**Background**

A toy company sells ready-to-fly sets under retailers' own labels and re-tenders them every year. It needs a toy quadcopter with a hand transmitter and one spare propeller of each kind. Beginners will fly it indoors, and outdoors in calm, dry weather.

**Goals**

- Take-off mass of 103 g, without payload.
- Hover for 6.5 minutes on 17 W.
- Lift a further 10 g under the belly.
- Keep the blades off a wall met at 1 m/s.
- Still fly after a 1 m drop on a hard floor.
- Respond at 50 m in the open.
- Two thumbs control height, turn and both tilts. Each can be trimmed, and rate and flip have their own controls.
- The pilot can tell nose from tail at dusk.
- Ex-works price of US$14 a set, without AA cells.

**Constraints**

- 200,000 sets a year.
- Craft within 360 × 360 mm overall. Transmitter within 160 × 220 mm, aerial included.
- The flight cell is the buyer's common pack: 3.7 V, 500 mAh, 43.3 × 25.5 × 7.5 mm, with a two-pole plug of 2.0 mm pitch. It is charged outside the craft and changed without tools.
- The transmitter runs on AA cells, behind a cover that opens only with a tool.
- The thumb controls stand a 10 N push at their stops.
- EN 71-1 and EN 62115 apply to the toy, and EN 300 328 to the radio.

The maker has a toolroom, plastics and metal workshops and electronics assembly. Its suppliers cover castings, springs, pressed and machined parts, rubber, film, printing, packaging, motors and cells.

## Design

## What 17 W has to lift

The pack holds 0.5 Ah × 3.7 V = 1.85 Wh, which is 6.5 minutes at 17 W. At 103 g each rotor lifts 0.25 N. Ideal hover power falls as propeller diameter grows, so diameter comes first.

| Drive | Working | Result |
|---|---|---|
| 55 mm propellers straight on small motors | Ideal power 6.7 W, against 2.7 W at 135 mm. With equal losses the pack gives 42 W for 2.6 min | Too short a flight |
| 135 mm propellers straight on brushed 7 mm motors | Hover needs over 3 mN m; the motor gives 1.1 | Cannot turn them |
| The same on brushless motors | Enough torque, but four three-phase drivers | Loses on the US$14 aim |
| 155 mm geared, filling the 360 mm | With payload about 4.7 mN m of the 5.5 available | Little left for climbing, and longer arms |
| **135 mm geared, brushed motors** | With payload 4.1 of 5.5 mN m | Chosen |

The rotors stand on a 230.5 mm diagonal, 163 mm from their neighbours, which leaves 28 mm between discs. Width over the guards is 2 × (81.5 + 78.7) = 320 mm.

## One gear stage in each arm

The motor is a 7 × 20 mm coreless can: 1.1 mN m at 32,000 rpm and 1.8 A. An 11-tooth pinion drives a 64-tooth wheel of module 0.3, so the ratio is 5.82 and the centres are 11.25 mm.

- Torque: 1.1 × 5.82 × 0.87 = 5.6 mN m at the rotor, taken as 5.5, at 5,500 rpm.
- Tooth force: 1.1 / 1.65 = 0.67 N, light enough for moulded gears.

Motor and rotor sit in one moulded carrier. If the shells held them separately, the gear centres would depend on two thin mouldings and their screws. The motor stands shaft down beside the rotor, and its tail rises into a hood on the pod.

Two 3 × 6 × 2 mm ball bearings stand 15.4 mm apart, centre to centre. Thrust runs from the propeller through its screw and the shaft to the wheel's hub, which pushes up on the lower bearing. At an estimated 170 g of total lift that is 0.42 N per rotor. End play is 0.3 mm.

Diagonal rotors turn the same way and neighbours turn opposite ways. That needs two hands of propeller and motors wired for each direction; the other pieces of the four drives are alike.

## A light body that survives a floor

A flat frame with a canopy would leave motors and leads exposed. Two ABS shells of 0.9 mm wall meet at a seam and make each arm a closed box, about 18 mm wide at its narrowest. Peak thrust bends the arm at its inner screw by only 0.42 N × 69 mm = 29 N mm, so the drop governs the body. A 1.2 mm wall would add about 10 g, which the mass target cannot bear. Eight screws close the shells from below, and 24 slots in the tops of the arms, with matching ones below, let air through.

The two skids are 3 mm PA6 hoops that lean outward by 12 degrees.

A hook on each side of the battery door holds a payload on a thread or rubber band slung beneath the door. The mould's core shapes each hook through a window in the belly, so the mould needs no slide for it. The payload comes off before the cell is changed.

## Keeping blades off the wall

A full ring round each rotor would add about 9 g of rail in all. An 87-degree rail on the outer side of each rotor covers the directions in which the craft meets a wall. It stands 9.7 mm outside the blade tip, and 7.5 mm at its turned-in ends. Three spokes, 5 mm deep at the root, carry it. They are PP, which bends and returns.

A harder knock can still push a spoke into a blade. The controller therefore limits each motor to 2 A, its plug's rating, and stops all four after half a second at that limit.

## Changing the cell without a tool

The cell lies under the flight board in a bay 61 mm long, with its plugs loose behind it. Two foam pads hold it. The hinged door has a catch on a U-shaped spring, estimated to let go at about 2 N. The craft's socket hangs on a lead that slides through the bay's roof, so the plugs are parted outside the bay.

## Current, leads and signals

- Full throttle draws about 7.3 A. The cell is rated 25 × 0.5 = 12.5 A, the battery plug 9 A and the fuse 10 A.
- Each motor has a 28 AWG pair, pressed into slots in two ribs of its arm and a fork on the carrier. All motor plugs have plus on pin 1.
- Both aerials are 31 mm wires, a quarter wave at 2.4 GHz.
- Front and rear arms have different light boards, so that two colours can show which way the craft faces.

## A transmitter for small hands

The sticks stand 81.4 mm apart and tilt 28 degrees each way. The throttle stays where it is left; the other axes spring back. The case is 142 mm wide and 195 mm long with its aerial. Four AA cells in one line would need 201 mm, so they lie in two rows of two, in a bay 110 mm long. The cover has two tongues and a captive screw. A printed label fills the lower panel, because a display would cost more and help no beginner.

## What 200,000 sets a year asks of the pieces

At this volume moulds pay for every plastic piece but the label, and the walls of the shells and the transmitter case carry draft.

| Pieces | Material | Process |
|---|---|---|
| Shells, battery door | ABS | Injection moulded; shells parted at the seam, the door's parting steps up to its hinge and spring. Slides form the door's hinge bores and catch, and the lower shell's pin holes and latch window |
| Guards, propellers | PP | Injection moulded; one cavity shape per propeller hand |
| Carriers, skids, pinions | PA6 | Injection moulded |
| Main gears | Acetal | Injection moulded |
| Lenses | Clear PS | Injection moulded |
| Rotor shafts | Steel 11SMnPb30 | Turned from thick-walled tube, flatted, ground |
| Transmitter case, cover, sticks, keys, slider | ABS | Injection moulded |
| Circuit boards | FR4 | Etched, placed, soldered |
| Panel label | PET | Die cut |

Motors, bearings, flight cell, connectors, switches, stick modules, cell contacts, hinge pin and 41 screws are bought.

## Building and mending it

1. Press bearings into carriers, pinions on motors and wheels on shafts. Push each motor into its socket and each shaft up through its bearings.
2. Fit lenses, lights, switch and flight board to the lower shell. Add the four drives and plug in their leads.
3. Close and screw the shells. Add guards, then propellers.
4. Fit pads, plugs, cell, door with its pin, and skids.
5. Build the transmitter face down: keys, board and supply plug, then the rear case. Cement the stick tips on once the case is shut, then fit the cell cover.

A propeller comes off with one screw. A guard needs one more. A drive needs the shells opened.

## Check against the brief

| Target | Verdict |
|---|---|
| 103 g | Missed: the pieces add up to an estimated 118 g. The shells, door and lenses take 45 g. At least 15 g must come off, and whatever stiffer spokes add, first from the shells' walls and ribs, as far as the drop and the mould allow. If that falls short, the buyer is to be asked whether up to 113 g will do |
| 17 W, 6.5 min | To be tested: at 118 g hover needs about 3.8 mN m, or 1.25 A in each motor. Under pulse-width control the cell gives from about 4 A up to 4 × 1.25 + 0.12 = 5.1 A: 15 to 19 W, for 7.5 to 5.9 min |
| 10 g payload | To be tested: 170 g estimated lift against 128 g. A smooth belly would have no mount for it, so the lower shell has a hook on each side of the battery door |
| Wall at 1 m/s | Missed: 118 g brings 59 mJ; a guard is estimated to take about 11 mJ before a spoke meets the blade. The spokes must be made stiff enough to take over five times as much; their section is to be worked out, and will add mass |
| 1 m drop, 50 m range | To be tested |
| Craft within 360 mm | Met, 320 mm |
| Transmitter within 160 × 220 mm | Met, 142 × 195 mm |
| Common pack, changed without tools | Met for size and plug: the cell's room is 46.2 × 27 × 10.5 mm, and the socket has two poles at 2.0 mm pitch. The cell unplugs and comes out for charging. The catch's opening force is to be tested |
| AA cover needs a tool | Met: a cross-recessed screw holds it, and its tongues hook under the case |
| 10 N on the thumb controls | To be tested |
| Controls and trims; nose from tail | Controls met: two sticks of two axes each, four trim keys, and a shoulder key each for rate and flip. The lights' two colours aren't set in the model yet; they are to be chosen, then tested at dusk |
| EN 71-1, EN 62115, EN 300 328 | Missed for EN 62115 as long as only firmware protects a stalled motor. All else is to be tested |
| 200,000 a year | To be tested: the processes suit it, but cavities and cycle times are still to be planned |
| US$14 | Not costed: pieces, bought parts and assembly are to be priced before release. Geared brushed motors and the printed label serve it |
| One spare propeller of each kind | Met, one of each hand |
| Beginners, indoors and in calm, dry weather | To be tested in flight |

Other trade-offs:

- With payload, hover takes 4.1 mN m, just over the drive's continuous 4.0. With the craft at 103 g it would take 5.5 × 113 / 170 = 3.7. The 4.0 is reached at 4.0 × 170 / 5.5 = 123.6 g with payload, so the craft itself may weigh 113 g at most. Both sums rest on the estimated lift, which is to be measured. At 113 g without payload a motor takes 1.8 × 113 / 170 = 1.20 A and the craft up to 4 × 1.20 + 0.12 = 4.9 A, which lasts only 6.1 min, so the hover time is to be tested at that mass too.
- The rail reaches from 24 to 29 mm above the seam and covers the blade tips, which lie at 24.5 to 27.6 mm. A rail that ended at 24.2 mm would keep off a wall, but not an edge at blade height, and a child's finger or face could meet the blade there too. The 1.4 mm above the tips is for blades that bend upward under thrust; whether it is enough is to be tested. From above, from below between the spokes, and over the other 273 degrees the blades stay bare: the instructions warn to keep fingers and faces away, and the blades are to be tested there for EN 71-1.
- Stall protection rests on firmware. If that fails, a stalled motor takes 4 A and can burn, and the 10 A fuse lets it. Each motor needs its own fuse on the flight board, which carries 1.8 A and opens at 4 A before the winding heats: copper 100 °C hotter has 1.39 times the resistance, and 4 / 1.39 = 2.9 A may not open it. Which fuse does this is still to be worked out, from its opening times and the winding's heating.
- The motor plugs' 2 A rating is for 24 AWG wire. Their heating with the thinner 28 AWG pairs is to be tested.
- A motor plugged into another arm's socket turns the right way but answers the wrong channel. A test under power shows it.

The model below still lacks the motor fuses, the stiffer spokes, the lighter shells and the lights' colours. Next:

1. Fuse the motors, then stall each with the firmware's limit off, on a full and on a nearly empty cell. Release waits for this.
2. Work out the spokes' section, redraw them and fly the guards into a wall at 1 m/s. Release waits for this too.
3. Lighten the shells, then weigh the craft, measure its lift and hover time, and drop it. Release waits until it reaches 103 g, or 113 g at most if the buyer accepts that and the measured lift and hover time allow it.

design.py (build123d, millimetres) builds the pieces and their assembly, and ends with product, the parts list, where each made piece names the folder of its shop programs. Its other words: bodies: what moves as one, the first standing still; joins: how the copies of a body hold; joints: a tree, each at 0 in the pose drawn; after: joints that move first; holds_by: the pair that keeps a setting, or hand, or load; lifted: off the floor for this move; stops: copies that meet at the end of a range; couples: gears, screws, belts and cables; followers: pushed along until they touch; cables: drawn only; order: each copy with the way it comes from, and how far; show: about six seconds of the product at work; beside: lies by the product; limbs: a latch, tab or flap that bends as part of its piece; yearly: how many are made in a year; spec: the ratings, loads, sizes and flows of such a product; turn: leaves its place by turning; drives: what moves each axis; tools: tool points with their payload; balances: it walks, flies, swims or balances. Part 1 of 3:

FILE: design.py
"""Toy quadcopter with four geared rotors, its hand transmitter and two spare propellers."""

import cmath
import math
from functools import cache

from build123d import *


# ---------------------------------------------------------------- Airframe
# The nose points to +y. Heights count from the seam between the shells; u runs out along an arm, v across it.
SEAM_Z = 48  # above the floor
ARMS = {"front right": 45, "front left": 135, "rear left": 225, "rear right": 315}
BLADE_ANGLES = {"front right": 8, "front left": 33.5, "rear left": 34, "rear right": -39.5}
CLOCKWISE = ("front left", "rear right")
ROTOR_U = 115.25
WAIST_R, POD_R = 35, 15
WALL = 0.9
RIM = [(36, 17.4), (46, 14.4), (58, 12), (72, 10.1), (85, 9.2), (94, 9.2), (101, 10.3)]  # u, half width
POD_BLEND = 118  # angle on the pod at which the arm's edge runs into it
LEAN = 0.09  # share of its width by which a flank leans in, for draft
# Radius from the middle, height, fullness of the section (2 is an ellipse)
CROWN = [(0, 17, 2.3), (25, 15.4, 2.3), (50, 12, 2.3), (75, 9.6, 2.5), (98, 8.6, 3.4), (110, 8.5, 4)]
KEEL = [(0, 13.5, 2.3), (25, 12.8, 2.3), (50, 9.6, 2.3), (74, 7.2, 2.6), (87, 8, 3), (102, 11.9, 4.2), (110, 12.4, 4.6)]

HOOD_D, HOOD_TOP, HOOD_MOUTH = 11.2, 16.8, 3.2
HOOD_SLOT_W, HOOD_SLOT_Z, HOOD_SLOT_ANGLES = 1.3, 11, (118, 242)
TOWER_HOLE_D, KEYHOLE_W = 8.3, 7
POD_SLOT, POD_SLOT_W = ((102.4, 7.9), (107.2, 9.9)), 1.3
VENT_W, VENT_V, VENT_ANGLE = 1.6, 7.9, 135
VENTS = [(56.6, 3.4), (60.9, 3.8), (65.2, 4.4)]  # u of the upper end, height of the sill

# Self-tapping screws, 1.7 mm
SCREW_D, SCREW_PILOT, SCREW_CLEAR, SCREW_WELL, BOSS_D = 1.7, 1.3, 1.9, 3.6, 3.6
SCREW_LONG, SCREW_SHORT, GUARD_SCREW_L = 6, 4.5, 8
SHELL_BOSSES = [(46, 3), (85.5, 0)]  # u, height at which upper and lower boss meet
BOSS_FLOOR, BOSS_SPIGOT, WELL_BOSS_D = 1.2, 0.8, 5.4
RIB_T, RIB_TOP, EAR_H = 0.7, -1, 1.2
LEAD_D, LEAD_SLOT, LANE_V, LANE_Z = 0.8, 1.5, 4.8, -4  # a 28 AWG pair is pressed to the floor of a slot in each rib
LOCATORS = (0.09, 0.52)  # places of the locating ribs along the rim, from the waist
LEDGE_ANGLES, LEDGE_R = (33, 100, 260, 327), 10.8

# Battery bay, for pouch cells from 43.3 x 25.5 x 7.5 up to 46 long; the mated plugs lie across it behind the cell
CELL_L, CELL_W, CELL_T, CELL_ROOM = 43.3, 25.5, 7.5, 46.2
BAY_W, BAY_L, BAY_H, BAY_ROOF = 27, 61, 10.5, -8.9
DOOR_T, DOOR_GAP = 1.5, 0.2
DOOR_Z = BAY_ROOF - BAY_H
BAY_RIM = DOOR_Z - DOOR_T
KNUCKLE_D, KNUCKLE_W, PIN_D, PIN_L = 3.8, 7, 1.5, 30
PIN_Y, PIN_Z = BAY_L / 2 - KNUCKLE_D / 2 - DOOR_GAP, BAY_RIM + KNUCKLE_D / 2
DOOR_OPEN, DOOR_STOP_X, DOOR_VENTS = 150, 11.5, (-8, 0, 8)
DOOR_STOP_Y = PIN_Y + KNUCKLE_D / 2 * math.tan(math.radians(DOOR_OPEN / 2))  # where the open door crosses the level of the rim
LATCH_W, LATCH_H, LATCH_D, LATCH_T, LATCH_BARB, LATCH_Z, LATCH_SWING = 9, 10.3, 3.9, 0.9, 0.9, BAY_RIM + 2, 9  # it lets go at about 2 N
LATCH_BEND, LATCH_WINDOW_H, LATCH_PLAY, TAB_L, TAB_HOOK = 0.7, 3, 0.4, 4, 1
CELL_FRONT = PIN_Y - KNUCKLE_D / 2 - DOOR_GAP
CELL_REAR = CELL_FRONT - CELL_ROOM
CELL_Y = CELL_REAR + CELL_L / 2
PAD_SIZE, END_PAD_SIZE = (14, 26, 4.5), (6, 7, 8)  # soft foam: the cell squeezes the first by a third, with 3 N; the second takes up its spare length
SOCKET_SIZE, PLUG_GRIP, SOCKET_AT = (5.2, 3.4, 8), 7, (6.5, -21.8)  # two poles at 2.0 mm pitch
PIGTAIL_D, LEAD_WINDOW, LEAD_WINDOW_AT = 1.3, (6.4, 5.6), (9.8, -24.2)  # the socket passes through the window
SWITCH_SIZE, SWITCH_AT, SWITCH_TRAVEL = (8.6, 4, 4), (1, -30, -2), 2
KNOB_W, KNOB_H, KNOB_Y = 5, 2.4, -37.4

# Flight board and lights
BOARD_W, BOARD_L, BOARD_T, BOARD_Z = 41, 39, 0.8, -5
BOARD_HOLES = [(x, y) for x in (-17.6, 17.6) for y in (-6, 6)]
# Pin 1 of every motor socket is plus, and lies inboard; where the keyway faces the board's edge, the pins stand further out
MOTOR_SOCKETS = {"front right": (15.5, 16.6), "front left": (-15.5, 15.5), "rear left": (-15.5, -16.6), "rear right": (15.5, -15.5)}
LIGHT_SOCKETS = {"front right": (8.5, 16.4), "front left": (-8.5, 16.4), "rear left": (-8.5, -16.4), "rear right": (17.6, 0)}
SWITCH_SOCKET = (-17.6, 0)
SUPPLY_PADS = [(3.4, -16.6), (7.6, -16.6)]
AERIAL_PAD, AERIAL_D, AERIAL_L = (0, 17.4), 0.7, 31
PH_PITCH, PH_SIZE = 2, (5.9, 4.5, 6)  # JST PH
PICO_PITCH, PICO_SIZE = 1.25, (4.25, 3.2, 4.2)  # Molex PicoBlade
LENS_U, LENS_L, LENS_W, LENS_H, LENS_T, LENS_Z = 68, 18, 5.6, 4.8, 0.8, -4.6
LIGHT_SCREW_U, LIGHT_L, LIGHT_W = 55, 25, 5.6
LIGHT_PADS = [(7.2, -1), (7.2, 1)]  # from the screw

# Skids
SKID_X, SKID_PEG_Y, SKID_SCREW_Y, SKID_Z = 25, 25, 20.2, -12.8
SKID_D, SKID_TILT, SKID_L, SKID_BEND = 3, 12, 70, 8
LUG_W, LUG_T, SKID_PEG_D, SKID_PEG_H, SKID_PILOT_H = 5, 1.6, 2.4, 3, 5.2

# Payload hooks on the bay's flanks: profile of the right one as x, z, corner radius
BELLY_HOOK, BELLY_HOOK_W = [(14, -18.6, 0), (18.6, -18.6, 0.5), (18.8, -15.8, 0.4), (17.7, -15.8, 0.4), (17.6, -17, 0), (14, -17, 0)], 4
HOOK_WINDOW, HOOK_WINDOW_X = (4.7, 4.4), 16.8

# ---------------------------------------------------------------- Rotor drive
MODULE, PINION_TEETH, GEAR_TEETH, SHIFT, BACKLASH = 0.3, 11, 64, 0.3, 0.1
CENTRES = MODULE * (PINION_TEETH + GEAR_TEETH) / 2
MOTOR_U = ROTOR_U - CENTRES
MOTOR_D, MOTOR_L, MOTOR_Z, MOTOR_SHAFT_D, MOTOR_SHAFT_L = 7, 20, -5.6, 1, 4.2
PINION_W, GEAR_W, GEAR_Z, GEAR_WEB, GEAR_RIM_R, GEAR_HUB_D, GEAR_WINDOWS = 3, 1.8, -9, 0.8, 8.3, 4.8, 6
BEARING_D, BEARING_BORE, BEARING_W = 6, 3, 2  # MR63
TOWER_D, TOWER_BORE, TOWER_FOOT, TOWER_TOP = 7.5, 5.2, -6.4, 11
MOTOR_SOCKET_D, MOTOR_SOCKET_TOP, CRUSH_RIBS, CRUSH_R, CRUSH_L, CRUSH = 8.9, 3, 12, 0.35, 7, 0.09
RING_R, RING_W, RING_T, SPOKE_ANGLES = 12.1, 1.3, 1.5, (0, 66, 132, 228, 294)
TAIL_U, TAIL_W, FORK_U, FORK_Z = 94.5, 4.4, 97.3, 3
SHAFT_D, SHAFT_BORE, SHAFT_L, SHAFT_Z, SHAFT_FLAT, FLAT_L, KNURL_L = 2.98, 1.25, 36, -10.6, 1.2, 6, 3.6
SHAFT_THREAD, SHAFT_PITCH, THREAD_L = 1.6, 0.35, 5
PRESS, PIN_PRESS, END_PLAY = 0.05, 0.02, 0.3

# ---------------------------------------------------------------- Propeller and guard
PROP_R, PROP_TOP, HUB_TOP_D, HUB_FOOT_D, HUB_WELL, HUB_MOUTH, HUB_PLAY = 67.5, 29, 6.2, 4.8, 4.1, 4.5, 0.1
PROP_SCREW_L, PROP_SCREW_COLLAR, PROP_FOOT = 4, 3.8, TOWER_TOP + END_PLAY
BLADE_PLAN = [(5, -7.3, 4), (14, -12.8, 1.5), (PROP_R, -5.5, 3), (PROP_R, 5.3, 3)]  # corners with their radii
# Radius, then leading and trailing edge across the blade, their heights, camber and thickness
BLADE = [(0, 10.5, -10.5, -1.8, -1.8, 0.9, 1.3), (7, 8.6, -12.4, -0.8, -4.6, 1, 1.3), (15, 7.6, -13.2, -0.7, -7, 1.1, 1.2),
         (30, 7.2, -11.4, -0.8, -6.6, 1, 1.1), (50, 6.5, -8.7, -1.2, -5.3, 0.8, 0.95), (70, 5.9, -5.8, -1.7, -4.1, 0.6, 0.8)]
BLADE_EDGE = 0.65

GUARD_Z, FOOT_R, FOOT_W, FOOT_T, FOOT_ANGLE = 8.7, 10.5, 3.4, 4, 66
PEG_D, PEG_H = 1.9, 4
RAIL_R, RAIL_Z, RAIL_W, RAIL_H, RAIL_ANGLE, HOOK = 78, 17.8, 1.5, 5, 43.5, 3.4  # the rail covers the height of the blade tips
SPOKE_ANGLE, SPOKE_ROOT, SPOKE_TIP, SPOKE_BACK, SPOKE_BELLY = 34.5, 2.5, 1.9, 1.1, 0.85
# Radius, height of a spoke's widest line, height of its back above that line
SPOKE_RISE = [(0, 1.1, 4.2), (12, 1.1, 4.2), (35, 2, 4.1), (55, 4.4, 3.3), (68, 8.4, 2.2), (RAIL_R, RAIL_Z - 1.2, 2.8), (88, 24, 2.8)]

# ---------------------------------------------------------------- Transmitter
# It lies on its back; its origin is on the floor, midway between the sticks.
TX_AT, TX_TURN = (251, -47.5), -3.7
TX_WALL, TX_SEAM, TX_FACE, TX_DECK = 1.6, 24, 40, 45
TX_OUTLINE = [(30, 54, 60), (67.5, 42.5, 15), (72, -22, 300), (65.5, -88, 24)]  # right half: x, y, corner radius
DECK = [(32, 51.5, 4), (24.8, 27.5, 1), (64.5, 27.5, 5), (66, -29.5, 6), (53.5, -33.8, 3), (47, -40, 4)]
BROW_Y, BROW_SLOPE, BADGE, BADGE_Y = 30, 6, (30, 8.5), 43.5
CHEEK_FOOT, CHEEK_TOP = [(22, 25), (27.5, 25), (38.5, 49.5), (29, 50.5)], [(23, 27), (24, 27), (29.5, 47), (28.5, 47.5)]  # bevel on each flank of the brow
STAND, STAND_H = [(24, -80, 0), (24, -91.5, 2.5), (53, -91.5, 2.5), (54.5, -77, 0)], 10  # the right one of two feet at the lower end
PLINTH, PLINTH_H = [(17.5, 62, 3), (24, 47, 3)], 10
STUB = [(6.8, 60), (6.8, 66), (4.8, 69), (3.2, 101)]  # aerial: radius, y
PANEL_TOP, PANEL_FOOT, PANEL_Z = [(45.5, -38), (46.5, -41), (46.5, -77), (46, -82)], [(49, -38), (58.5, -46), (58.5, -75.5), (47.5, -84)], 44
PANEL_INSET = [(-1.5, 1.2), (-0.5, -0.6), (-0.4, 0.8), (-0.4, 0.8)]  # shift of each corner for a millimetre of wall
LABEL, LABEL_Y, LABEL_T = [(30, 16.5, 1), (36, 8.5, 1), (42.7, 8.5, 1), (42.7, -8.5, 1), (36, -8.5, 1), (30, -16.5, 1)], -60.5, 0.2
STRIP_W, STRIP_L, STRIP_Y, STRIP_H = 17.6, 52, -9.2, 0.6
DIMPLE_X, DIMPLES = 59.8, [(22.5, 3), (-24, 4)]  # y, diameter
STICK_X, STICK_Z, STICK_TILT = 40.7, 27, 28
WELL_R, WELL_FLOOR_R, WELL_Z, DOME_R, DOME_T, DOME_GAP, GATE_W = 22.6, 19.4, 41, 20.5, 1.2, 0.4, 26.7
DOME_SKIRT, STEM_D, STEM_TOP, TIP_D, TIP_Z, TIP_H = 7.4, 6.6, 37, 9.2, 26, 16
LEVER_D, LEVER_FLAT, LEVER_TOP = 4, 3, 13
LAMP_Y, LOOP_Y, LOOP_W, LOOP_L, LOOP_HOLE, DISH_D, DISH_H = 10.6, -1, 16, 7, 11, 12, 1.6
SLIDER_Y, SLIDER_W, SLIDER_L, SLIDER_TRAVEL = -18.3, 11, 13, 3
TRIMS = [(-37, -31.7, 90), (-14, -25.5, 0), (14, -25.5, 0), (37, -31.7, 90)]
TRIM_L, TRIM_W, TRIM_WINDOW_L, ARROW_Y, ARROW_R = 8, 4.4, 10.4, 7.2, 1.8
KEY_GAP, KEY_TOP = 0.3, TX_DECK + 2.2
SHOULDER_AT, SHOULDER_TURN, SHOULDER_L, SHOULDER_W, SHOULDER_FLANGE_Z = (45, 49.4), -17, 15, 6.4, -2.1
# Inside of the transmitter
TX_BOARD, TX_BOARD_Z, TX_BOARD_T = [(36, 46.4, 1), (54, 40.9, 1), (54, -37.5, 1)], 18.4, 1.6
TX_BOARD_TOP = TX_BOARD_Z + TX_BOARD_T
TX_BOARD_HOLES = [(side * x, y) for side in (1, -1) for x, y in ((24.5, -28), (44, 28))]
TX_SOCKET_AT, TX_AERIAL_PAD = (48, -20), (0, 43.5)
TX_SCREWS = [(side * x, y) for side in (1, -1) for x, y in ((58.6, 32.5), (44, -76))]
TX_SCREW_D, TX_SCREW_L, TX_PILOT, TX_CLEAR, TX_WELL, TX_BOSS_D = 2.2, 6.5, 1.7, 2.5, 4.8, 4.8
POWER_SWITCH, HANDLE, HANDLE_TOP = (5.8, 12.5, 5.5), 3, 9.5
SLIDER_PLAY, SHOE_L, SLIDER_FLANGE_W, SLIDER_FLANGE_L = 0.1, 15.5, SLIDER_W + 2, SLIDER_L + 2 * SLIDER_TRAVEL + 2
SLIDER_FLANGE_Z = TX_DECK - TX_WALL - SLIDER_PLAY
TACT_W, TACT_BODY, TACT_H, TACT_D, TACT_TRAVEL = 6, 3.5, 17, 3.5, 0.25
TRIM_ARM, TRIM_BEAM, TRIM_PIN_D, TRIM_FORK_X, TRIM_PIVOT_Z = 4.5, 12.5, 2, 3.3, TX_BOARD_TOP + TACT_H + 1.5
TRIM_TILT = round(math.degrees(TACT_TRAVEL / TRIM_ARM), 1)
SHOULDER_BACK, SHOULDER_TRAVEL, PLUNGER = 3.3, 1, 2.4
AA_D, AA_L, AA_PITCH = 14.3, 50.3, 15  # IEC R6
TX_BAY_L, TX_BAY_W, TX_BAY_Y, TX_BAY_TOP, COVER_T = 110, 30.6, -49, 16.5, 1.5
AA_Z = (COVER_T + TX_BAY_TOP) / 2
COVER_L, COVER_W, COVER_TONGUES, COVER_SCREW_Y = 113.6, 37.4, (-30, 30), -26.5
COVER_SHIFT, COVER_SCREW_HEAD, COVER_SCREW_L, COVER_NECK_D, COVER_NECK_L = 1.8, 4.2, 13, 1.5, 8
COVER_BOSS_D, COVER_BOSS_TOP, NOTCH, NOTCH_AT, NOTCH_H = 4.4, 3, (8, 5), (12, -31.5), 2.5
COVER_EDGE = TX_BAY_Y - COVER_SHIFT - COVER_W / 2
TX_BAY_WALL = 1.3
CONTACT_T, CONTACT_SLOT, CONTACT_BOSS, CONTACT_W = 0.4, 1.1, 2.4, 13.6
CONTACT_TAB_W, CONTACT_TAB_TOP, LANCE_W, LANCE_L, LANCE_BITE = 4, 27.5, 1.6, 7.5, 0.45  # the lance springs out above the bay's roof

SPARES = [((270, 161), 4), ((272, 134), 3)]


# ================================================================ Shared features
BASE = (Align.CENTER, Align.CENTER, Align.MIN)


def tan(degrees):
    return math.tan(math.radians(degrees))


def polar(r, degrees):
    return Vector(r, 0).rotate(Axis.Z, degrees)


def read(rows, x):
    """A table's values at x, on smooth curves through its rows that run out level at both ends."""
    if x >= rows[-1][0]:
        return rows[-1][1:]
    k = max(i for i, row in enumerate(rows) if row[0] <= x)
    a, b = rows[k], rows[k + 1]
    step, t = b[0] - a[0], (x - a[0]) / (b[0] - a[0])

    def rise(i, c):
        return step * (rows[i + 1][c] - rows[i - 1][c]) / (rows[i + 1][0] - rows[i - 1][0]) if 0 < i < len(rows) - 1 else 0

    return [(1 - t) ** 2 * ((1 + 2 * t) * a[c] + t * rise(k, c)) + t * t * ((3 - 2 * t) * b[c] + (t - 1) * rise(k + 1, c)) for c in range(1, len(a))]


def post(d, tip, root, draft=0.7, mode=Mode.ADD):
    """A round boss or cored hole along z: d across at its tip, wider toward its root."""
    height = abs(root - tip)
    radii = (d / 2, d / 2 + height * tan(draft))
    with Locations((0, 0, min(tip, root))):
        if draft:
            Cone(*(radii if root > tip else radii[::-1]), height, align=BASE, mode=mode)
        else:
            Cylinder(d / 2, height, align=BASE, mode=mode)


def rib(length, width, tip, root, draft=0.7, mode=Mode.ADD):
    """An oblong rib or pocket along z: length by width at its tip, larger toward its root."""
    height = abs(root - tip)
    grow = height * tan(draft)
    with Locations(Location((0, 0, (tip + root) / 2), (90 if tip > root else -90, 0, 0))):
        Wedge(length + 2 * grow, height, width + 2 * grow, grow, grow, length + grow, width + grow, mode=mode)


def drafted(sketch, root, tip, draft):
    """A sketch at height root, drawn up or down to tip, narrowing by draft."""
    solid = Solid.extrude(sketch.face(), (0, 0, abs(tip - root)))
    solid = solid.draft(solid.faces() - solid.faces().filter_by(Plane.XY), Plane.XY, draft)
    return Pos(0, 0, root) * (solid if tip > root else solid.mirror(Plane.XY))


def outline(corners, inset=0):
    """A polygon from (x, y, radius) corners."""
    anticlockwise = sum(a[0] * b[1] - b[0] * a[1] for a, b in zip(corners, [*corners[1:], corners[0]])) > 0
    with BuildSketch() as s:
        Polygon(*[c[:2] for c in (corners if anticlockwise else corners[::-1])], align=None)
        for x, y, radius in corners:
            if radius:
                fillet(s.vertices().sort_by_distance((x, y, 0))[0], radius)
        if inset:
            offset(amount=-inset)
    return s.sketch


def both_sides(corners):
    """The corners of a right half, followed by their mirror images."""
    return [*corners, *[(-x, *rest) for x, *rest in corners[::-1]]]


def stadium(length, width):
    with BuildSketch() as s:
        SlotOverall(length, width)
    return s.sketch


def oblong(length, width, radius):
    with BuildSketch() as s:
        RectangleRounded(length, width, radius)
    return s.sketch


def on_arms():
    return Locations(*[Rot(0, 0, angle) for angle in ARMS.values()])


def round_about(u, radius, angles):
    """Places on a circle about a point of the arm's centre line, each with its x outward."""
    return Locations(*[Pos(u, 0) * Rot(0, 0, a) * Pos(radius, 0) for a in angles])


# ================================================================ Skin of the airframe
@cache
def rim():
    """The seam's outline along one side of an arm, from the waist to the widest point of the pod."""
    blend = Vector(ROTOR_U, 0) + polar(POD_R, POD_BLEND)
    flank = Edge.make_spline([polar(WAIST_R, 45), *map(Vector, RIM), blend], [polar(1, -45), polar(1, POD_BLEND - 90)])
    return Wire([flank, Edge.make_tangent_arc(blend, polar(1, POD_BLEND - 90), (ROTOR_U, POD_R))])


def sections(rows, count=60, steps=20):
    """Half sections of an arm, from ridge to rim. Near the middle they sweep back as hyperbolas, so that neighbouring arms flow into each other."""
    net = []
    for i in range(count + 1):
        edge = rim() @ (i / count)
        ridge = math.sqrt(edge.X**2 - edge.Y**2) if i else 0
        sweep_back = read([(0, 1), (60, 1), (95, 0)], edge.X)[0] if edge.X > 60 else 1
        power, row = read(rows, ridge)[1], []
        for j in range(steps + 1):
            across, up = math.sin(math.pi / 2 * j / steps), math.sin(math.pi / 2 * (steps - j) / steps)
            full = (across**power + up**power) ** (-1 / power)
            share = across * full * (1 - LEAN * up * full)
            p = sweep_back * cmath.sqrt(complex(ridge**2, 2 * share * edge.X * edge.Y)) + (1 - sweep_back) * complex(edge.X, share * edge.Y)
            row.append(Vector(p.real, p.imag, up * full * read(rows, abs(p))[0]))
        net.append(row)
    return net


def inside_of(net, depth):
    """The same sections, depth further in."""
    before = [Vector(p.Y, p.X, p.Z) for p in net[1]]
    after = [Vector(2 * ROTOR_U - p.X, p.Y, p.Z) for p in net[-2]]
    inner = []
    for last, row, following in zip([before, *net], net, [*net[1:], after]):
        downhill = [Vector(0, 1, 0), *[b - a for a, b in zip(row, row[2:])], Vector(0, 0, -1)]
        inner.append([p - (b - a).cross(d).normalized() * depth for a, p, b, d in zip(last, row, following, downhill)])
    inner[0][0] = net[0][0] - Vector(0, 0, depth)
    return inner


@cache
def skin(side, depth=0):
    """The solid X-shaped body above (1) or below (-1) the seam, depth under its outer face."""
    net = sections(CROWN if side > 0 else KEEL)
    flank = Face.make_surface_from_array_of_points(inside_of(net, depth) if depth else net, tol=0.01, min_deg=3, max_deg=3)
    rotor = Axis((ROTOR_U, 0, 0), (0, 0, 1))
    nose = Face.revolve(flank.edges().sort_by(Axis.X)[-1], -90, rotor)
    faces = [f.rotate(Axis.Z, angle) for angle in ARMS.values() for half in (flank, nose) for f in (half, half.mirror(Plane.XZ))]
    seam = Face(Wire([e for f in faces for e in f.edges() if e.length > 1 and abs((e @ 0.5).Z) < 1e-4]))
    body = Solid(Shell([*faces, seam]))
    return body if side > 0 else body.rotate(Axis.X, 180)


# ================================================================ Upper shell
def hood(depth=0, mouth=True):
    """The cowl over a motor's tail, open toward the rotor."""
    with BuildPart() as p:
        post(HOOD_D - 2 * depth, HOOD_TOP - depth, 4, 1.5)
        fillet(p.edges().sort_by(Axis.Z)[-1], 1.3 - depth)
        if mouth:
            split(bisect_by=Plane((HOOD_MOUTH, 0, HOOD_TOP), z_dir=(1, 0, tan(2))), keep=Keep.BOTTOM)
    return Pos(MOTOR_U, 0) * p.part


@cache
def vents():
    """Three raked slots in each flank of an arm."""
    with BuildPart() as p:
        for u, sill in VENTS:
            for side in (1, -1):
                with Locations(Pos(u, side * VENT_V) * Rot(0, 0, side * VENT_ANGLE) * Pos(5.5, 0)):
                    add(drafted(stadium(11 + VENT_W, VENT_W + 0.3), 14, sill, 1))
    return p.part


@cache
def pod_slots():
    """Cooling slots in the hood and in the pod's shoulders."""
    a, b = map(Vector, POD_SLOT)
    rake = math.degrees(math.atan2(b.Y - a.Y, b.X - a.X))
    with BuildPart() as p:
        with round_about(MOTOR_U, HOOD_D / 2 - 0.2, HOOD_SLOT_ANGLES):
            rib(3, HOOD_SLOT_W, HOOD_SLOT_Z, HOOD_TOP + 1, 1)
        with Locations(*[Pos((a.X + b.X) / 2, side * (a.Y + b.Y) / 2) * Rot(0, 0, side * rake) for side in (1, -1)]):
            add(drafted(stadium((b - a).length + POD_SLOT_W, POD_SLOT_W + 0.1), 10, 3, 1))
    return p.part


def guard_seats():
    return round_about(ROTOR_U, FOOT_R, (-FOOT_ANGLE, 0, FOOT_ANGLE))


@cache
def make_upper_shell():
    with BuildPart() as room:
        add(skin(1, WALL))
        with on_arms():
            add(hood(WALL, mouth=False))
            for u, meet in SHELL_BOSSES:
                with Locations((u, 0)):
                    post(BOSS_D, meet, 16, 1, Mode.SUBTRACT)
            # The guard's bosses reach down to hold the carrier's ring
            with guard_seats():
                post(BOSS_D, 0, 9, mode=Mode.SUBTRACT)
            # Pin in the hood that keeps the motor in its socket
            with Locations((MOTOR_U, 0)):
                post(2, MOTOR_Z + MOTOR_L + 0.2, HOOD_TOP, 2, Mode.SUBTRACT)
        # Finger that holds the switch in its cradle
        with Locations(SWITCH_AT[:2]):
            rib(1, 2.4, SWITCH_AT[2] + SWITCH_SIZE[2] / 2, 16, mode=Mode.SUBTRACT)
    with BuildPart() as p:
        add(skin(1))
        with on_arms():
            add(hood())
            with guard_seats():
                post(BOSS_D + 0.2, GUARD_Z, 5, 2)
        add(room.part, mode=Mode.SUBTRACT)
        with BuildPart(mode=Mode.PRIVATE) as holes:
            add(vents())
            add(pod_slots())
            with Locations((ROTOR_U, 0)):
                post(TOWER_HOLE_D, 6, 10, 0)
            with Locations((ROTOR_U - CENTRES / 2 + 1, 0)):
                rib(CENTRES - 2, KEYHOLE_W, 6, 10, 0)
            with round_about(ROTOR_U, FOOT_R, (-FOOT_ANGLE, FOOT_ANGLE)):
                post(PEG_D + 0.2, GUARD_Z + 0.1, -1, 0.6)
            with Locations((ROTOR_U + FOOT_R, 0)):
                post(SCREW_PILOT - 0.05, GUARD_Z + 0.1, -1)
            for u, meet in SHELL_BOSSES:
                with Locations((u, 0)):
                    post(SCREW_PILOT - 0.12, read(CROWN, u)[0] - 1.2, meet - 1)
        with on_arms():
            add(holes.part, mode=Mode.SUBTRACT)
    return p.part


# ================================================================ Lower shell
def locator_places():
    """Places along both rims of an arm, each with its x pointing inward."""
    spots = [(rim() @ t, math.degrees(math.atan2((rim() % t).Y, (rim() % t).X)) - 90) for t in LOCATORS]
    return Locations(*[Pos(at.X, side * at.Y) * Rot(0, 0, side * angle) for at, angle in spots for side in (1, -1)])


def skid_places(y):
    return Locations(*[(i * SKID_X, j * y) for i in (1, -1) for j in (1, -1)])


def lead_slot(floor, top):
    """A slot along x that grips a pair of leads, with a flared mouth."""
    rib(3, LEAD_SLOT, floor, top, 0.5, Mode.SUBTRACT)
    rib(3, LEAD_SLOT, top - 0.6, top + 0.1, 25, Mode.SUBTRACT)


@cache
def arm_fittings():
    """What stands inside the lower half of an arm: screw wells, ribs with slots for the leads, lens frame and the carrier's seats."""
    with BuildPart() as p:
        for u, meet in SHELL_BOSSES:
            with Locations((u, 0)):
                rib(RIB_T, 34, RIB_TOP, -14, 0.5)
                with Locations((0, LANE_V), (0, -LANE_V)):
                    lead_slot(LANE_Z, RIB_TOP)
                post(WELL_BOSS_D, meet + BOSS_SPIGOT, -14)
        with locator_places(), Locations((1.2, 0)):
            rib(3.6, RIB_T + 0.2, 0, -14, 0.5)
        with Locations((LENS_U, 0)):
            add(drafted(stadium(LENS_L + 2.2, LENS_W + 2.2), -11, LENS_Z, 1))
        with Locations((LIGHT_SCREW_U, 0)):
            post(BOSS_D, LENS_Z + LENS_T, -12)
        with Locations((TAIL_U, 0)):
            post(BOSS_D, -RING_T, -14)
        with round_about(ROTOR_U, LEDGE_R + 3, LEDGE_ANGLES):
            rib(6, RIB_T + 0.1, -RING_T, -14, 0.5)
    return p.part


@cache
def ears():
    """Tongues above the seam that locate the upper shell; those in the pod centre the carrier's ring too."""
    with BuildPart() as p:
        with locator_places(), Locations((WALL + 0.25 + 0.7, 0)):
            rib(1.2, RIB_T, EAR_H, -0.5, 3)
        with round_about(ROTOR_U, RING_R + 0.1 + 0.7, LEDGE_ANGLES):
            rib(1.3, RIB_T, EAR_H, -RING_T - 0.5, 0.6)
    return p.part


@cache
def bay_pocket():
    with BuildPart() as p:
        add(drafted(oblong(BAY_W + 0.2, BAY_L + 0.2, 1), BAY_RIM - 1, BAY_ROOF, 0.5))
        # Ribs that place the cell and stop the door
        with Locations(*[(side * BAY_W / 2, CELL_REAR - 0.45) for side in (1, -1)]):
            rib(3.4, 0.9, DOOR_Z, BAY_ROOF + 1, 0.5, Mode.SUBTRACT)
        with Locations(*[(x, CELL_FRONT + 3) for x in (-4, 4)]):
            rib(0.8, 6, PIN_Z + KNUCKLE_D / 2 + 0.4, BAY_ROOF + 1, 0.5, Mode.SUBTRACT)
    return p.part


def door_ramp():
    """The cut in the bay's front wall and stop ribs: the open door lies on the ribs' ends, and clears the rest."""
    land, slope = 2.5, 180 - DOOR_OPEN
    with BuildPart() as p:
        with BuildSketch(Plane.YZ):
            with Locations((DOOR_STOP_Y, BAY_RIM)):
                Polygon((2, -2 * tan(slope)), (-land, land * tan(slope)), (-land - 3, land * tan(slope) + 3 * tan(slope + 7)), (-land - 3, -2 * tan(slope)), align=None)
        extrude(amount=BAY_W / 2 + 0.1, both=True)
    return p.part


def latch_window():
    with BuildPart() as p:
        with Locations((0, -BAY_L / 2 - 1, LATCH_Z)):
            Box(LATCH_W + 1, 4, LATCH_WINDOW_H, align=BASE)
    return p.part


@cache
def make_lower_shell():
    sx, sy, sz = SWITCH_AT
    with BuildPart() as fittings:
        with on_arms():
            add(arm_fittings())
        add(drafted(oblong(BAY_W + 2.2, BAY_L + 2.2, 2), -15, BAY_ROOF + WALL, 1))
        with Locations(*BOARD_HOLES):
            post(BOSS_D, BOARD_Z, -14)
        with skid_places(SKID_SCREW_Y):
            post(BOSS_D, SKID_Z + SKID_PILOT_H + WALL, -14)
        with skid_places(SKID_PEG_Y):
            post(SKID_PEG_D + 1.8, SKID_Z + SKID_PEG_H + 1.3, -14)
        # Ribs that tie the skids' bosses to the bay
        with Locations(*[(i * (SKID_X + BAY_W / 2) / 2, j * SKID_SCREW_Y) for i in (1, -1) for j in (1, -1)]):
            rib(SKID_X - BAY_W / 2, WALL, BAY_ROOF + 0.5, -14)
        # Cradle of the switch
        with Locations(*[(sx + side * (SWITCH_SIZE[0] / 2 + 0.55), sy - 1.6) for side in (1, -1)]):
            rib(0.9, 9.2, 0, -10, 0.5)
        with Locations(*[(sx + side * 3, sy - 1.6) for side in (1, -1)]):
            rib(0.8, 9.2, sz - SWITCH_SIZE[2] / 2, -10, 0.5)
        with Locations(*[(sx + side * 4, sy + SWITCH_SIZE[1] / 2 + 0.55) for side in (1, -1)]):
            rib(2.4, 0.9, 0, -10, 0.5)
    with BuildPart() as room:
        add(skin(-1, WALL))
        add(fittings.part, mode=Mode.SUBTRACT)
    with BuildPart() as p:
        add(skin(-1))
        add(drafted(oblong(BAY_W + 2.3, BAY_L + 2.3, 2), -6, BAY_RIM, 0.6))
        with Locations(*[(side * DOOR_STOP_X, (BAY_L / 2 + DOOR_STOP_Y) / 2) for side in (1, -1)]):
            rib(1.6, DOOR_STOP_Y - BAY_L / 2 - 0.4, BAY_RIM, -3, 0.6)
        with skid_places(SKID_SCREW_Y):
            post(BOSS_D + 0.4, SKID_Z, -10, 2)
        with skid_places(SKID_PEG_Y):
            post(SKID_PEG_D + 2, SKID_Z, -10, 2)
        add(room.part, mode=Mode.SUBTRACT)
        with BuildPart(mode=Mode.PRIVATE) as above:
            add(ears())
            for u, meet in SHELL_BOSSES:
                with Locations((u, 0)):
                    post(WELL_BOSS_D, meet + BOSS_SPIGOT, 0)
        with on_arms():
            add(above.part)
        with BuildPart(mode=Mode.PRIVATE) as holes:
            add(vents().mirror(Plane.XY))
            for u, meet in SHELL_BOSSES:
                with Locations((u, 0)):
                    post(SCREW_WELL, meet - BOSS_FLOOR, -16)
                    post(SCREW_CLEAR, meet - 2, meet + 1, 0)
                    post(BOSS_D + 0.15, meet, meet + 1, 5)
            with Locations((LENS_U, 0)):
                add(drafted(stadium(LENS_L + 0.2, LENS_W + 0.2), LENS_Z + 0.1, -11, 1))
            with Locations((LIGHT_SCREW_U, 0)):
                post(SCREW_PILOT, LENS_Z + LENS_T - 4.4, 0, 0)
            with Locations((TAIL_U, 0)):
                post(SCREW_PILOT, -RING_T - 6.5, 0, 0)
        with on_arms():
            add(holes.part, mode=Mode.SUBTRACT)
        with BuildPart(mode=Mode.SUBTRACT):
            add(bay_pocket())
            add(door_ramp())
            add(latch_window())
            with Locations((0, PIN_Y, PIN_Z)):
                Cylinder((PIN_D - PIN_PRESS) / 2, PIN_L + 4, rotation=(0, 90, 0))
            # The battery lead slides through the roof, so that its socket comes out of the bay
            with Locations(LEAD_WINDOW_AT):
                add(drafted(oblong(*LEAD_WINDOW, 1), BAY_ROOF + WALL + 0.1, BAY_ROOF - 0.1, 1))
            with Locations(*BOARD_HOLES):
                post(SCREW_PILOT, BOARD_Z - SCREW_LONG, 0, 0)
            with skid_places(SKID_SCREW_Y):
                post(SCREW_PILOT, SKID_Z + SKID_PILOT_H, SKID_Z - 1, 0)
            with skid_places(SKID_PEG_Y):
                post(SKID_PEG_D + 0.2, SKID_Z + SKID_PEG_H + 0.4, SKID_Z - 1, 0)
            with Locations((sx, -WAIST_R)):
                rib(KNOB_W + SWITCH_TRAVEL + 0.4, 5, sz - KNOB_H / 2 - 0.3, 1, 1)
            # Windows through which the mould's core forms the payload hooks
            with Locations((HOOK_WINDOW_X, 0), (-HOOK_WINDOW_X, 0)):
                rib(*HOOK_WINDOW, BELLY_HOOK[-1][1], BAY_ROOF + 2, 0.5)
        with BuildSketch(Plane.XZ):
            for side in (1, -1):
                add(outline([(side * x, z, r) for x, z, r in BELLY_HOOK]))
        extrude(amount=BELLY_HOOK_W / 2, both=True)
    return p.part


@cache
def make_battery_door():
    """Hinged at the nose end; a U-shaped spring carries the catch and the hooked thumb tab"""
    wall_y = -BAY_L / 2 + DOOR_GAP
    top, t, catch, root, tab = BAY_RIM + LATCH_H, LATCH_T, LATCH_Z + LATCH_PLAY, wall_y + LATCH_D, BAY_RIM - TAB_L
    width = BAY_W - 2 * DOOR_GAP
    with BuildPart() as p:
        with BuildSketch(Plane.XY.offset(BAY_RIM)):
            add(outline(both_sides([(width / 2, PIN_Y - PIN_D / 2 - 0.4, 0), (width / 2, wall_y, 1), (LATCH_W / 2 + 1, wall_y, 0), (LATCH_W / 2 + 1, root - t + 0.1, 0)])))
            # Slots that let the cell's heat out
            with Locations(*[(x, -2) for x in DOOR_VENTS]):
                SlotOverall(22, 2.4, rotation=90, mode=Mode.SUBTRACT)
        extrude(amount=DOOR_T)
        with BuildSketch(Plane.YZ) as knuckle:
            with Locations((PIN_Y, PIN_Z)):
                Circle(KNUCKLE_D / 2)
                Rectangle(KNUCKLE_D / 2, KNUCKLE_D / 2, align=Align.MAX)
                Circle(PIN_D / 2 + 0.1, mode=Mode.SUBTRACT)
        blank = extrude(amount=KNUCKLE_W / 2, both=True, mode=Mode.PRIVATE)
        with Locations(*[(side * (width - KNUCKLE_W) / 2, 0) for side in (1, -1)]):
            add(blank)
        with BuildSketch(Plane.YZ):
            add(outline([(root, BAY_RIM, 0), (root - 0.3, top, LATCH_BEND + t), (wall_y + 0.3, top, LATCH_BEND + t), (wall_y + 0.22, catch + 2.5, 0),
                         (wall_y - DOOR_GAP - LATCH_BARB, catch + 0.4, 0), (wall_y - DOOR_GAP - LATCH_BARB, catch, 0), (wall_y, catch, 0),
                         (wall_y + 0.1, tab + 1.2, 0), (wall_y + 0.1 - TAB_HOOK, tab + 1, 0.3), (wall_y + 0.1 - TAB_HOOK, tab, 0.3), (wall_y + t + 0.1, tab, 0.5),
                         (wall_y + t + 0.3, top - t, LATCH_BEND), (root - t - 0.3, top - t, LATCH_BEND), (root - t, BAY_RIM, 0)]))
        extrude(amount=LATCH_W / 2, both=True)
    return p.part


@cache
def make_lens():
    """Clear tub that drops through the arm from inside and hangs on its flange"""
    with BuildPart() as p:
        add(drafted(stadium(LENS_L, LENS_W), 0, -LENS_H, 3))
        fillet(p.faces().sort_by(Axis.Z)[0].edges(), 1.6)
        add(drafted(stadium(LENS_L + 1.8, LENS_W + 1.8), 0, LENS_T, 2))
        with BuildPart(mode=Mode.SUBTRACT) as hollow:
            add(drafted(stadium(LENS_L - 1.6, LENS_W - 1.6), LENS_T, LENS_T - LENS_H, 3))
            fillet(hollow.faces().sort_by(Axis.Z)[0].edges(), 0.8)
    return p.part


@cache
def make_skid():
    """A hoop that leans outward, with a peg and a screw lug on each leg"""
    drop = (SEAM_Z + SKID_Z - SKID_D / 2 - LUG_T / 2) / math.cos(math.radians(SKID_TILT))
    hoop = Plane((0, 0, -LUG_T / 2), x_dir=(0, 1, 0), z_dir=(1, 0, tan(SKID_TILT)))
    with BuildPart() as p:
        with BuildLine(hoop) as path:
            FilletPolyline((-SKID_PEG_Y, 1.5), (-SKID_PEG_Y, -5), (-SKID_L / 2, -drop), (SKID_L / 2, -drop), (SKID_PEG_Y, -5), (SKID_PEG_Y, 1.5), radius=SKID_BEND)
        with BuildSketch(Plane(path.line @ 0, z_dir=path.line % 0)):
            Circle(SKID_D / 2)
        sweep(path=path.line)
        split(bisect_by=Plane.XY.offset(-LUG_T / 2), keep=Keep.BOTTOM)
        with BuildSketch():
            with Locations(*[(0, side * (SKID_PEG_Y + SKID_SCREW_Y) / 2) for side in (1, -1)]):
                SlotCenterToCenter(SKID_PEG_Y - SKID_SCREW_Y, LUG_W, rotation=90)
            with Locations((0, SKID_SCREW_Y), (0, -SKID_SCREW_Y)):
                Circle(SCREW_CLEAR / 2, mode=Mode.SUBTRACT)
        extrude(amount=-LUG_T)
        with Locations((0, SKID_PEG_Y), (0, -SKID_PEG_Y)):
            post(SKID_PEG_D, SKID_PEG_H, 0, 0)
        chamfer(p.edges().group_by(Axis.Z)[-1], 0.3)
    return p.part


# ================================================================ Rotor drive
@cache
def make_carrier():
    """Bearing tower, motor socket, spoked ring over the gear, and a tail for its screw. Origin on the rotor axis."""
    middle, tail = -RING_T / 2, TAIL_U - ROTOR_U
    with BuildPart() as p:
        with BuildSketch():
            Circle(RING_R)
            Circle(RING_R - RING_W, mode=Mode.SUBTRACT)
            with round_about(0, RING_R / 2, SPOKE_ANGLES):
                Rectangle(RING_R - 1, 1)
            with Locations((-CENTRES / 2, 0)):
                Rectangle(CENTRES, 2.4)
            with Locations(((tail - CENTRES) / 2, 0)):
                SlotCenterToCenter(-tail - CENTRES, TAIL_W)
        extrude(amount=-RING_T)
        for x, d, foot, top in ((0, TOWER_D, TOWER_FOOT, TOWER_TOP), (-CENTRES, MOTOR_SOCKET_D, TOWER_FOOT, MOTOR_SOCKET_TOP)):
            waist = d / 2 + 0.16
            with BuildSketch(Plane.XZ):
                Polygon((x, foot), (x + d / 2, foot), (x + waist, middle), (x + d / 2, top), (x, top), align=None)
            revolve(axis=Axis((x, 0, 0), (0, 0, 1)))
        # Web that keeps the gear centres
        with Locations((-CENTRES / 2, 0)):
            rib(5, 0.9, MOTOR_SOCKET_TOP - 0.5, middle, 1)
            rib(5, 0.9, TOWER_FOOT + 0.5, middle, 1)
        # Seats for two MR63 bearings, each with a lead-in and a shoulder for the outer ring
        seat = (BEARING_D - PRESS) / 2
        with BuildSketch(Plane.XZ):
            Polygon((0, TOWER_FOOT), (seat + 0.2, TOWER_FOOT), (seat, TOWER_FOOT + 0.3), (seat, TOWER_FOOT + BEARING_W), (TOWER_BORE / 2 + 0.17, TOWER_FOOT + BEARING_W),
                    (TOWER_BORE / 2, TOWER_TOP - BEARING_W), (seat, TOWER_TOP - BEARING_W), (seat, TOWER_TOP - 0.3), (seat + 0.2, TOWER_TOP), (0, TOWER_TOP), align=None)
        revolve(axis=Axis.Z, mode=Mode.SUBTRACT)
        # Socket for the 7 mm can, gripped by crush ribs; the pinion passes through its floor
        can = MOTOR_D / 2 + 0.08
        with BuildSketch(Plane.XZ):
            with Locations((-CENTRES, 0)):
                Polygon((0, TOWER_FOOT), (2.4, TOWER_FOOT), (2.4, MOTOR_Z), (can, MOTOR_Z), (can + 0.1, MOTOR_SOCKET_TOP - 0.4),
                        (can + 0.3, MOTOR_SOCKET_TOP), (0, MOTOR_SOCKET_TOP), align=None)
        revolve(axis=Axis((-CENTRES, 0, 0), (0, 0, 1)), mode=Mode.SUBTRACT)
        with round_about(-CENTRES, (MOTOR_D - CRUSH) / 2 + CRUSH_R, range(15, 360, 360 // CRUSH_RIBS)):
            post(2 * CRUSH_R, MOTOR_Z + CRUSH_L, MOTOR_Z, 0)
            with Locations((0, 0, MOTOR_Z + CRUSH_L)):
                Cone(CRUSH_R, CRUSH_R - 0.25, 1, align=BASE)
        with Locations((tail, 0)):
            post(SCREW_CLEAR, -RING_T, 0, 0, Mode.SUBTRACT)
        # Fork that holds the motor's leads against the can while the hood comes down
        with BuildPart(), Locations((FORK_U - ROTOR_U, 0)):
            rib(0.9, TAIL_W - 0.4, FORK_Z + 2.4, 0, 1)
            lead_slot(FORK_Z, FORK_Z + 2.4)
    return p.part


def teeth(count, shift):
    """Involute spur teeth, 20 degrees; a tooth points along +x. The mesh runs with the centres 0.1 off either way."""
    pitch = MODULE * count / 2
    base, tip, root = pitch * math.cos(math.radians(20)), pitch + MODULE * (0.95 + shift), pitch - MODULE * (1.4 - shift)
    start = max(base, root)

    def half(r):
        roll = math.acos(base / r)
        thick = MODULE * (math.pi / 2 + 2 * shift * tan(20)) - BACKLASH / 2
        return math.degrees(thick / (2 * pitch) + tan(20) - math.radians(20) - math.tan(roll) + roll)

    with BuildSketch() as s:
        with BuildLine():
            for k in range(count):
                at = 360 * k / count
                for side in (-1, 1):
                    ThreePointArc(*[polar(r, at + side * half(r)) for r in (start, (start + tip) / 2, tip)])
                    if root < start:
                        Line(polar(root, at + side * half(start)), polar(start, at + side * half(start)))
                Line(polar(tip, at - half(tip)), polar(tip, at + half(tip)))
                Line(polar(root, at + half(start)), polar(root, at + 360 / count - half(start)))
        make_face()
    return s.sketch


@cache
def make_main_gear():
    """Pressed on the shaft's knurl; the nose of its hub carries the thrust into the lower bearing."""
    web = GEAR_Z + GEAR_W / 2
    with BuildPart() as p:
        with BuildSketch(Plane.XY.offset(GEAR_Z)):
            add(teeth(GEAR_TEETH, -SHIFT), rotation=180 / GEAR_TEETH)
            Circle(GEAR_RIM_R, mode=Mode.SUBTRACT)
        extrude(amount=GEAR_W)
        with BuildSketch(Plane.XY.offset(web)):
            Circle(GEAR_RIM_R)
            with PolarLocations(0, GEAR_WINDOWS):
                add(outline([(4.2, -1.3, 0.5), (7.1, -2.6, 0.6), (7.1, 2.6, 0.6), (4.2, 1.3, 0.5)]), mode=Mode.SUBTRACT)
        extrude(amount=GEAR_WEB / 2, both=True)
        post(GEAR_HUB_D, TOWER_FOOT, web, 1)
        post(GEAR_HUB_D, SHAFT_Z, web, 1)
        post(SHAFT_D - PRESS, SHAFT_Z, TOWER_FOOT, 0, Mode.SUBTRACT)
        chamfer(p.edges().filter_by(GeomType.CIRCLE).group_by(Axis.Z)[0].sort_by(SortBy.RADIUS)[0], 0.3)
    return p.part


@cache
def make_pinion():
    with BuildPart() as p:
        with BuildSketch():
            add(teeth(PINION_TEETH, SHIFT))
            Circle((MOTOR_SHAFT_D - PRESS) / 2, mode=Mode.SUBTRACT)
        extrude(amount=PINION_W)
        chamfer(p.edges().filter_by(GeomType.CIRCLE).group_by(Axis.Z)[-1].sort_by(SortBy.LENGTH)[-1], 0.15)
    return p.part


@cache
def make_rotor_shaft():
    """Thick-walled tube: knurled for the gear below, with a flat and an M1.6 thread for the propeller above. The knurl is drawn smooth"""
    with BuildPart() as p:
        Cylinder(SHAFT_D / 2, SHAFT_L, align=BASE)
        chamfer(p.edges().filter_by(GeomType.CIRCLE), 0.2)
        post(SHAFT_BORE, 0, SHAFT_L, 0, Mode.SUBTRACT)
        post(SHAFT_THREAD, SHAFT_L - THREAD_L, SHAFT_L, 0, Mode.SUBTRACT)
        with Locations((0, SHAFT_FLAT + 1, SHAFT_L - FLAT_L)):
            Box(4, 2, FLAT_L, align=BASE, mode=Mode.SUBTRACT)
    return p.part


# ================================================================ Propeller and guard
def blade_sections(count=21):
    """For each station from tip to tip: x, its two edges and its middle as (y, z), and its thickness."""
    reach = BLADE[-1][0]
    for k in range(count):
        x = reach * (2 * k / (count - 1) - 1)
        mirrored = [(-r, -trail, -lead, z_trail, z_lead, *rest) for r, lead, trail, z_lead, z_trail, *rest in BLADE[:0:-1]]
        lead, trail, z_lead, z_trail, camber, thick = read(mirrored + BLADE, x)
        yield x, Vector(lead, z_lead), Vector((lead + trail) / 2, (z_lead + z_trail) / 2 + camber), Vector(trail, z_trail), thick


@cache
def make_propeller_a():
    """Turns anticlockwise, seen from above. Origin at the top of the hub."""
    shaft_end, foot = SHAFT_Z + SHAFT_L - PROP_TOP, PROP_FOOT - PROP_TOP
    with BuildPart() as p:
        for x, lead, middle, trail, thick in blade_sections():
            edge, belly = Vector(0, BLADE_EDGE / 2), Vector(0, thick / 2)
            with BuildSketch(Plane.YZ.offset(x)):
                with BuildLine():
                    ThreePointArc(lead + edge, middle + belly, trail + edge)
                    Line(trail + edge, trail - edge)
                    ThreePointArc(trail - edge, middle - belly, lead - edge)
                    Line(lead - edge, lead + edge)
                make_face()
        loft()
        with BuildSketch():
            add(outline([*BLADE_PLAN, *[(-x, -y, r) for x, y, r in BLADE_PLAN]]))
        extrude(amount=12, both=True, mode=Mode.INTERSECT)
        with Locations((0, 0, foot)):
            Cone(HUB_FOOT_D / 2, HUB_TOP_D / 2, -foot - 1, align=BASE)
        post(HUB_TOP_D - 0.1, 0, -1, math.degrees(math.atan(0.05)))
        # Through bore with a tapered mouth, and a flat that takes the torque
        post(SHAFT_D + 0.04, foot + HUB_MOUTH, foot, 0.7, Mode.SUBTRACT)
        post(SHAFT_D + 0.04, foot + HUB_MOUTH, shaft_end - FLAT_L + HUB_PLAY, 0, Mode.SUBTRACT)
        with BuildSketch(Plane.XY.offset(shaft_end)):
            Circle(SHAFT_D / 2 + 0.02)
            with Locations((0, SHAFT_FLAT + 1.02)):
                Rectangle(4, 2, mode=Mode.SUBTRACT)
        extrude(amount=-FLAT_L, mode=Mode.SUBTRACT)
        chamfer(p.edges().filter_by(GeomType.CIRCLE).group_by(Axis.Z)[0].sort_by(SortBy.RADIUS)[0], 0.3)
        # The shaft stands proud of the well's floor: the screw seats on steel, and its collar only keeps the hub on
        post(HUB_WELL, shaft_end - HUB_PLAY, 0, 1, Mode.SUBTRACT)
    return p.part


@cache
def make_propeller_b():
    """Turns clockwise."""
    with BuildPart() as p:
        add(mirror(make_propeller_a(), Plane.YZ, mode=Mode.PRIVATE))
    return p.part

@cache
def make_guard():
    """Foot with two pegs and a screw eye, three deep rising spokes, and a rail with turned-in ends. Origin on the rotor axis."""
    with BuildPart() as p:
        with BuildSketch():
            with BuildLine(mode=Mode.PRIVATE) as arc:
                CenterArc((0, 0), FOOT_R, -FOOT_ANGLE, 2 * FOOT_ANGLE)
            SlotArc(arc.wire(), FOOT_W)
            with Locations((FOOT_R, 0)):
                Circle(FOOT_W / 2 + 0.5)
        extrude(amount=FOOT_T)
        with round_about(0, FOOT_R, (-FOOT_ANGLE, FOOT_ANGLE)):
            post(PEG_D, -PEG_H, 0, 0)
        chamfer(p.edges().group_by(Axis.Z)[0], 0.3)
        for side in (-1, 0, 1):
            root = polar(FOOT_R, side * FOOT_ANGLE) if side else Vector(FOOT_R + 1.8, 0)
            way = polar(RAIL_R, side * SPOKE_ANGLE) - root
            for k in range(8):
                at, half = root + way * (k / 7), (SPOKE_ROOT + (SPOKE_TIP - SPOKE_ROOT) * k / 7) / 2
                rise, back = read(SPOKE_RISE, at.length)
                with BuildSketch(Plane(at + Vector(0, 0, rise), x_dir=Vector(-way.Y, way.X), z_dir=way)):
                    with BuildLine():
                        belly = ThreePointArc((-half, 0), (0, -SPOKE_BELLY), (half, 0))
                        crest = ThreePointArc((SPOKE_BACK / 2, back - 0.4), (0, back), (-SPOKE_BACK / 2, back - 0.4))
                        Line(belly @ 1, crest @ 0)
                        Line(crest @ 1, belly @ 0)
                    make_face()
            loft()
        with BuildLine(Plane.XY.offset(RAIL_Z)) as rail:
            bow = CenterArc((0, 0), RAIL_R, -RAIL_ANGLE, 2 * RAIL_ANGLE)
            JernArc(bow @ 1, bow % 1, HOOK, 80)
            JernArc(bow @ 0, -(bow % 0), HOOK, -80)
        path = rail.wire()
        with BuildSketch(Plane(path @ 0, x_dir=(0, 0, 1), z_dir=path % 0)):
            RectangleRounded(RAIL_H, RAIL_W, 0.6)
        sweep(path=path)
        with Locations((FOOT_R, 0)):
            post(SCREW_CLEAR, 0, FOOT_T, 0, Mode.SUBTRACT)
    return p.part


# ================================================================ Transmitter
def stick_places():
    return Locations((-STICK_X, 0), (STICK_X, 0))


def trim_places():
    return [Pos(x, y) * Rot(0, 0, turn) for x, y, turn in TRIMS]


def shoulder_places():
    """On the seam at each shoulder, with y pointing out of the case."""
    return [Pos(side * SHOULDER_AT[0], SHOULDER_AT[1], TX_SEAM) * Rot(0, 0, side * SHOULDER_TURN) for side in (-1, 1)]


@cache
def case_half(side, depth=0):
    """The plain front (1) or rear (-1) half with its plinth, feet and stub aerial, depth under its outer face."""
    height, edge = (TX_FACE - TX_SEAM, 7) if side > 0 else (TX_SEAM, 8)
    with BuildPart() as p:
        add(drafted(outline(both_sides(TX_OUTLINE), depth), 0, height - depth, 3))
        fillet(p.faces().sort_by(Axis.Z)[-1].edges(), edge - depth)
        add(drafted(outline(both_sides(PLINTH), depth), 0, PLINTH_H - depth, 3))
        for way in (1, -1):
            add(drafted(outline([(way * x, y, r) for x, y, r in STAND], depth), 0, STAND_H - depth, 3))
        tip_r, tip_y = STUB[-1]
        with BuildSketch():
            add(outline([(0, STUB[0][1] - 3, 0), (STUB[0][0] - depth, STUB[0][1] - 3, 0), *[(r - depth, y - depth / 2, 0) for r, y in STUB[1:-1]],
                         (tip_r - depth, tip_y + 2.5 - depth, tip_r - depth - 0.6), (0, tip_y + 2.5 - depth, 0)]))
        revolve(axis=Axis((0, 0, 0), (0, -1, 0)), revolution_arc=180)
    return Pos(0, 0, TX_SEAM) * (p.part if side > 0 else p.part.mirror(Plane.XY))


@cache
def case_face(depth=0):
    """The front half with its raised deck, brow, label panel and stick wells, depth under its outer face."""
    shell_r = DOME_R + DOME_GAP + TX_WALL - depth
    with BuildPart() as deck:
        add(drafted(outline(both_sides(DECK), depth), TX_FACE - 10, TX_DECK - depth, 2))
        split(bisect_by=Plane((0, BROW_Y, TX_DECK - depth), z_dir=(0, tan(BROW_SLOPE), 1)), keep=Keep.BOTTOM)
        chamfer(deck.faces().group_by(Axis.Z)[-1].edges().filter_by(lambda e: e.center().Y < BROW_Y - 2.6), 0.7)
    with BuildPart() as p:
        add(case_half(1, depth))
        add(deck.part)
        for corners, z in ((PANEL_FOOT, TX_FACE - 2), (PANEL_TOP, PANEL_Z)):
            with BuildSketch(Plane.XY.offset(z - depth)):
                add(outline(both_sides([(x + dx * depth, y + dy * depth, 0) for (x, y), (dx, dy) in zip(corners, PANEL_INSET)])))
        loft(ruled=True)
        with BuildPart(mode=Mode.PRIVATE) as well:
            with BuildSketch(Plane.XZ):
                Polygon((0, WELL_Z - depth), (WELL_FLOOR_R + depth / 2, WELL_Z - depth), (WELL_R + depth * 1.3 + 0.8, TX_DECK + 1), (0, TX_DECK + 1), align=None)
                with Locations((0, STICK_Z)):
                    Circle(shell_r, mode=Mode.SUBTRACT)
            revolve(axis=Axis.Z)
        with BuildPart(mode=Mode.PRIVATE) as crown:
            with Locations((0, 0, STICK_Z)):
                Sphere(shell_r)
            split(bisect_by=Plane.XY.offset(WELL_Z - 4))
        with stick_places():
            add(crown.part)
        with stick_places():
            add(well.part, mode=Mode.SUBTRACT)
    return p.part


def seam_band(outer, inner):
    """The band of the case's outline that carries the lip, clear of the plinth, the shoulder keys and the feet."""
    with BuildSketch() as s:
        add(outline(both_sides(TX_OUTLINE), outer))
        add(outline(both_sides(TX_OUTLINE), inner), mode=Mode.SUBTRACT)
        with Locations((0, 64 - outer * 4)):
            Rectangle(200, 60, mode=Mode.SUBTRACT)
        with Locations(*[(side * (STAND[0][0] + STAND[-1][0]) / 2, STAND[1][1]) for side in (1, -1)]):
            Rectangle(STAND[-1][0] - STAND[0][0] + outer * 4, 30, mode=Mode.SUBTRACT)
    return s.sketch


def shoulder_windows():
    with BuildPart() as p:
        with BuildSketch(*[Plane(place * Rot(90, 0, 0)) for place in shoulder_places()]):
            RectangleRounded(SHOULDER_L + 2 * KEY_GAP, SHOULDER_W + 2 * KEY_GAP, 2.2)
        extrude(amount=3, both=True)
    return p.part


def loop_arch(inside=False):
    """The bridge of the lanyard eye."""
    top = TX_DECK + STRIP_H
    with BuildPart() as p:
        with BuildSketch(Plane.XZ.offset(-LOOP_Y)):
            with Locations((0, top - 0.5)):
                Ellipse(*((LOOP_HOLE / 2 - 0.1, 2.4) if inside else (LOOP_W / 2, 4)))
            with Locations((0, top - 5.5)):
                Rectangle(20, 10, mode=Mode.SUBTRACT)
        extrude(amount=LOOP_L / 2 + 0.1 * inside, both=True)
    return p.part


def cheeks():
    """The bevels that run from the brow down to the shoulders."""
    with BuildPart() as p:
        for corners, z in ((CHEEK_FOOT, TX_FACE - 3), (CHEEK_TOP, TX_DECK - 0.1)):
            with BuildSketch(Plane.XY.offset(z)):
                Polygon(*corners, align=None)
        loft(ruled=True)
        split(bisect_by=Plane((0, BROW_Y, TX_DECK - 0.2), z_dir=(0, tan(BROW_SLOPE), 1)), keep=Keep.BOTTOM)
        mirror(about=Plane.YZ)
    return p.part
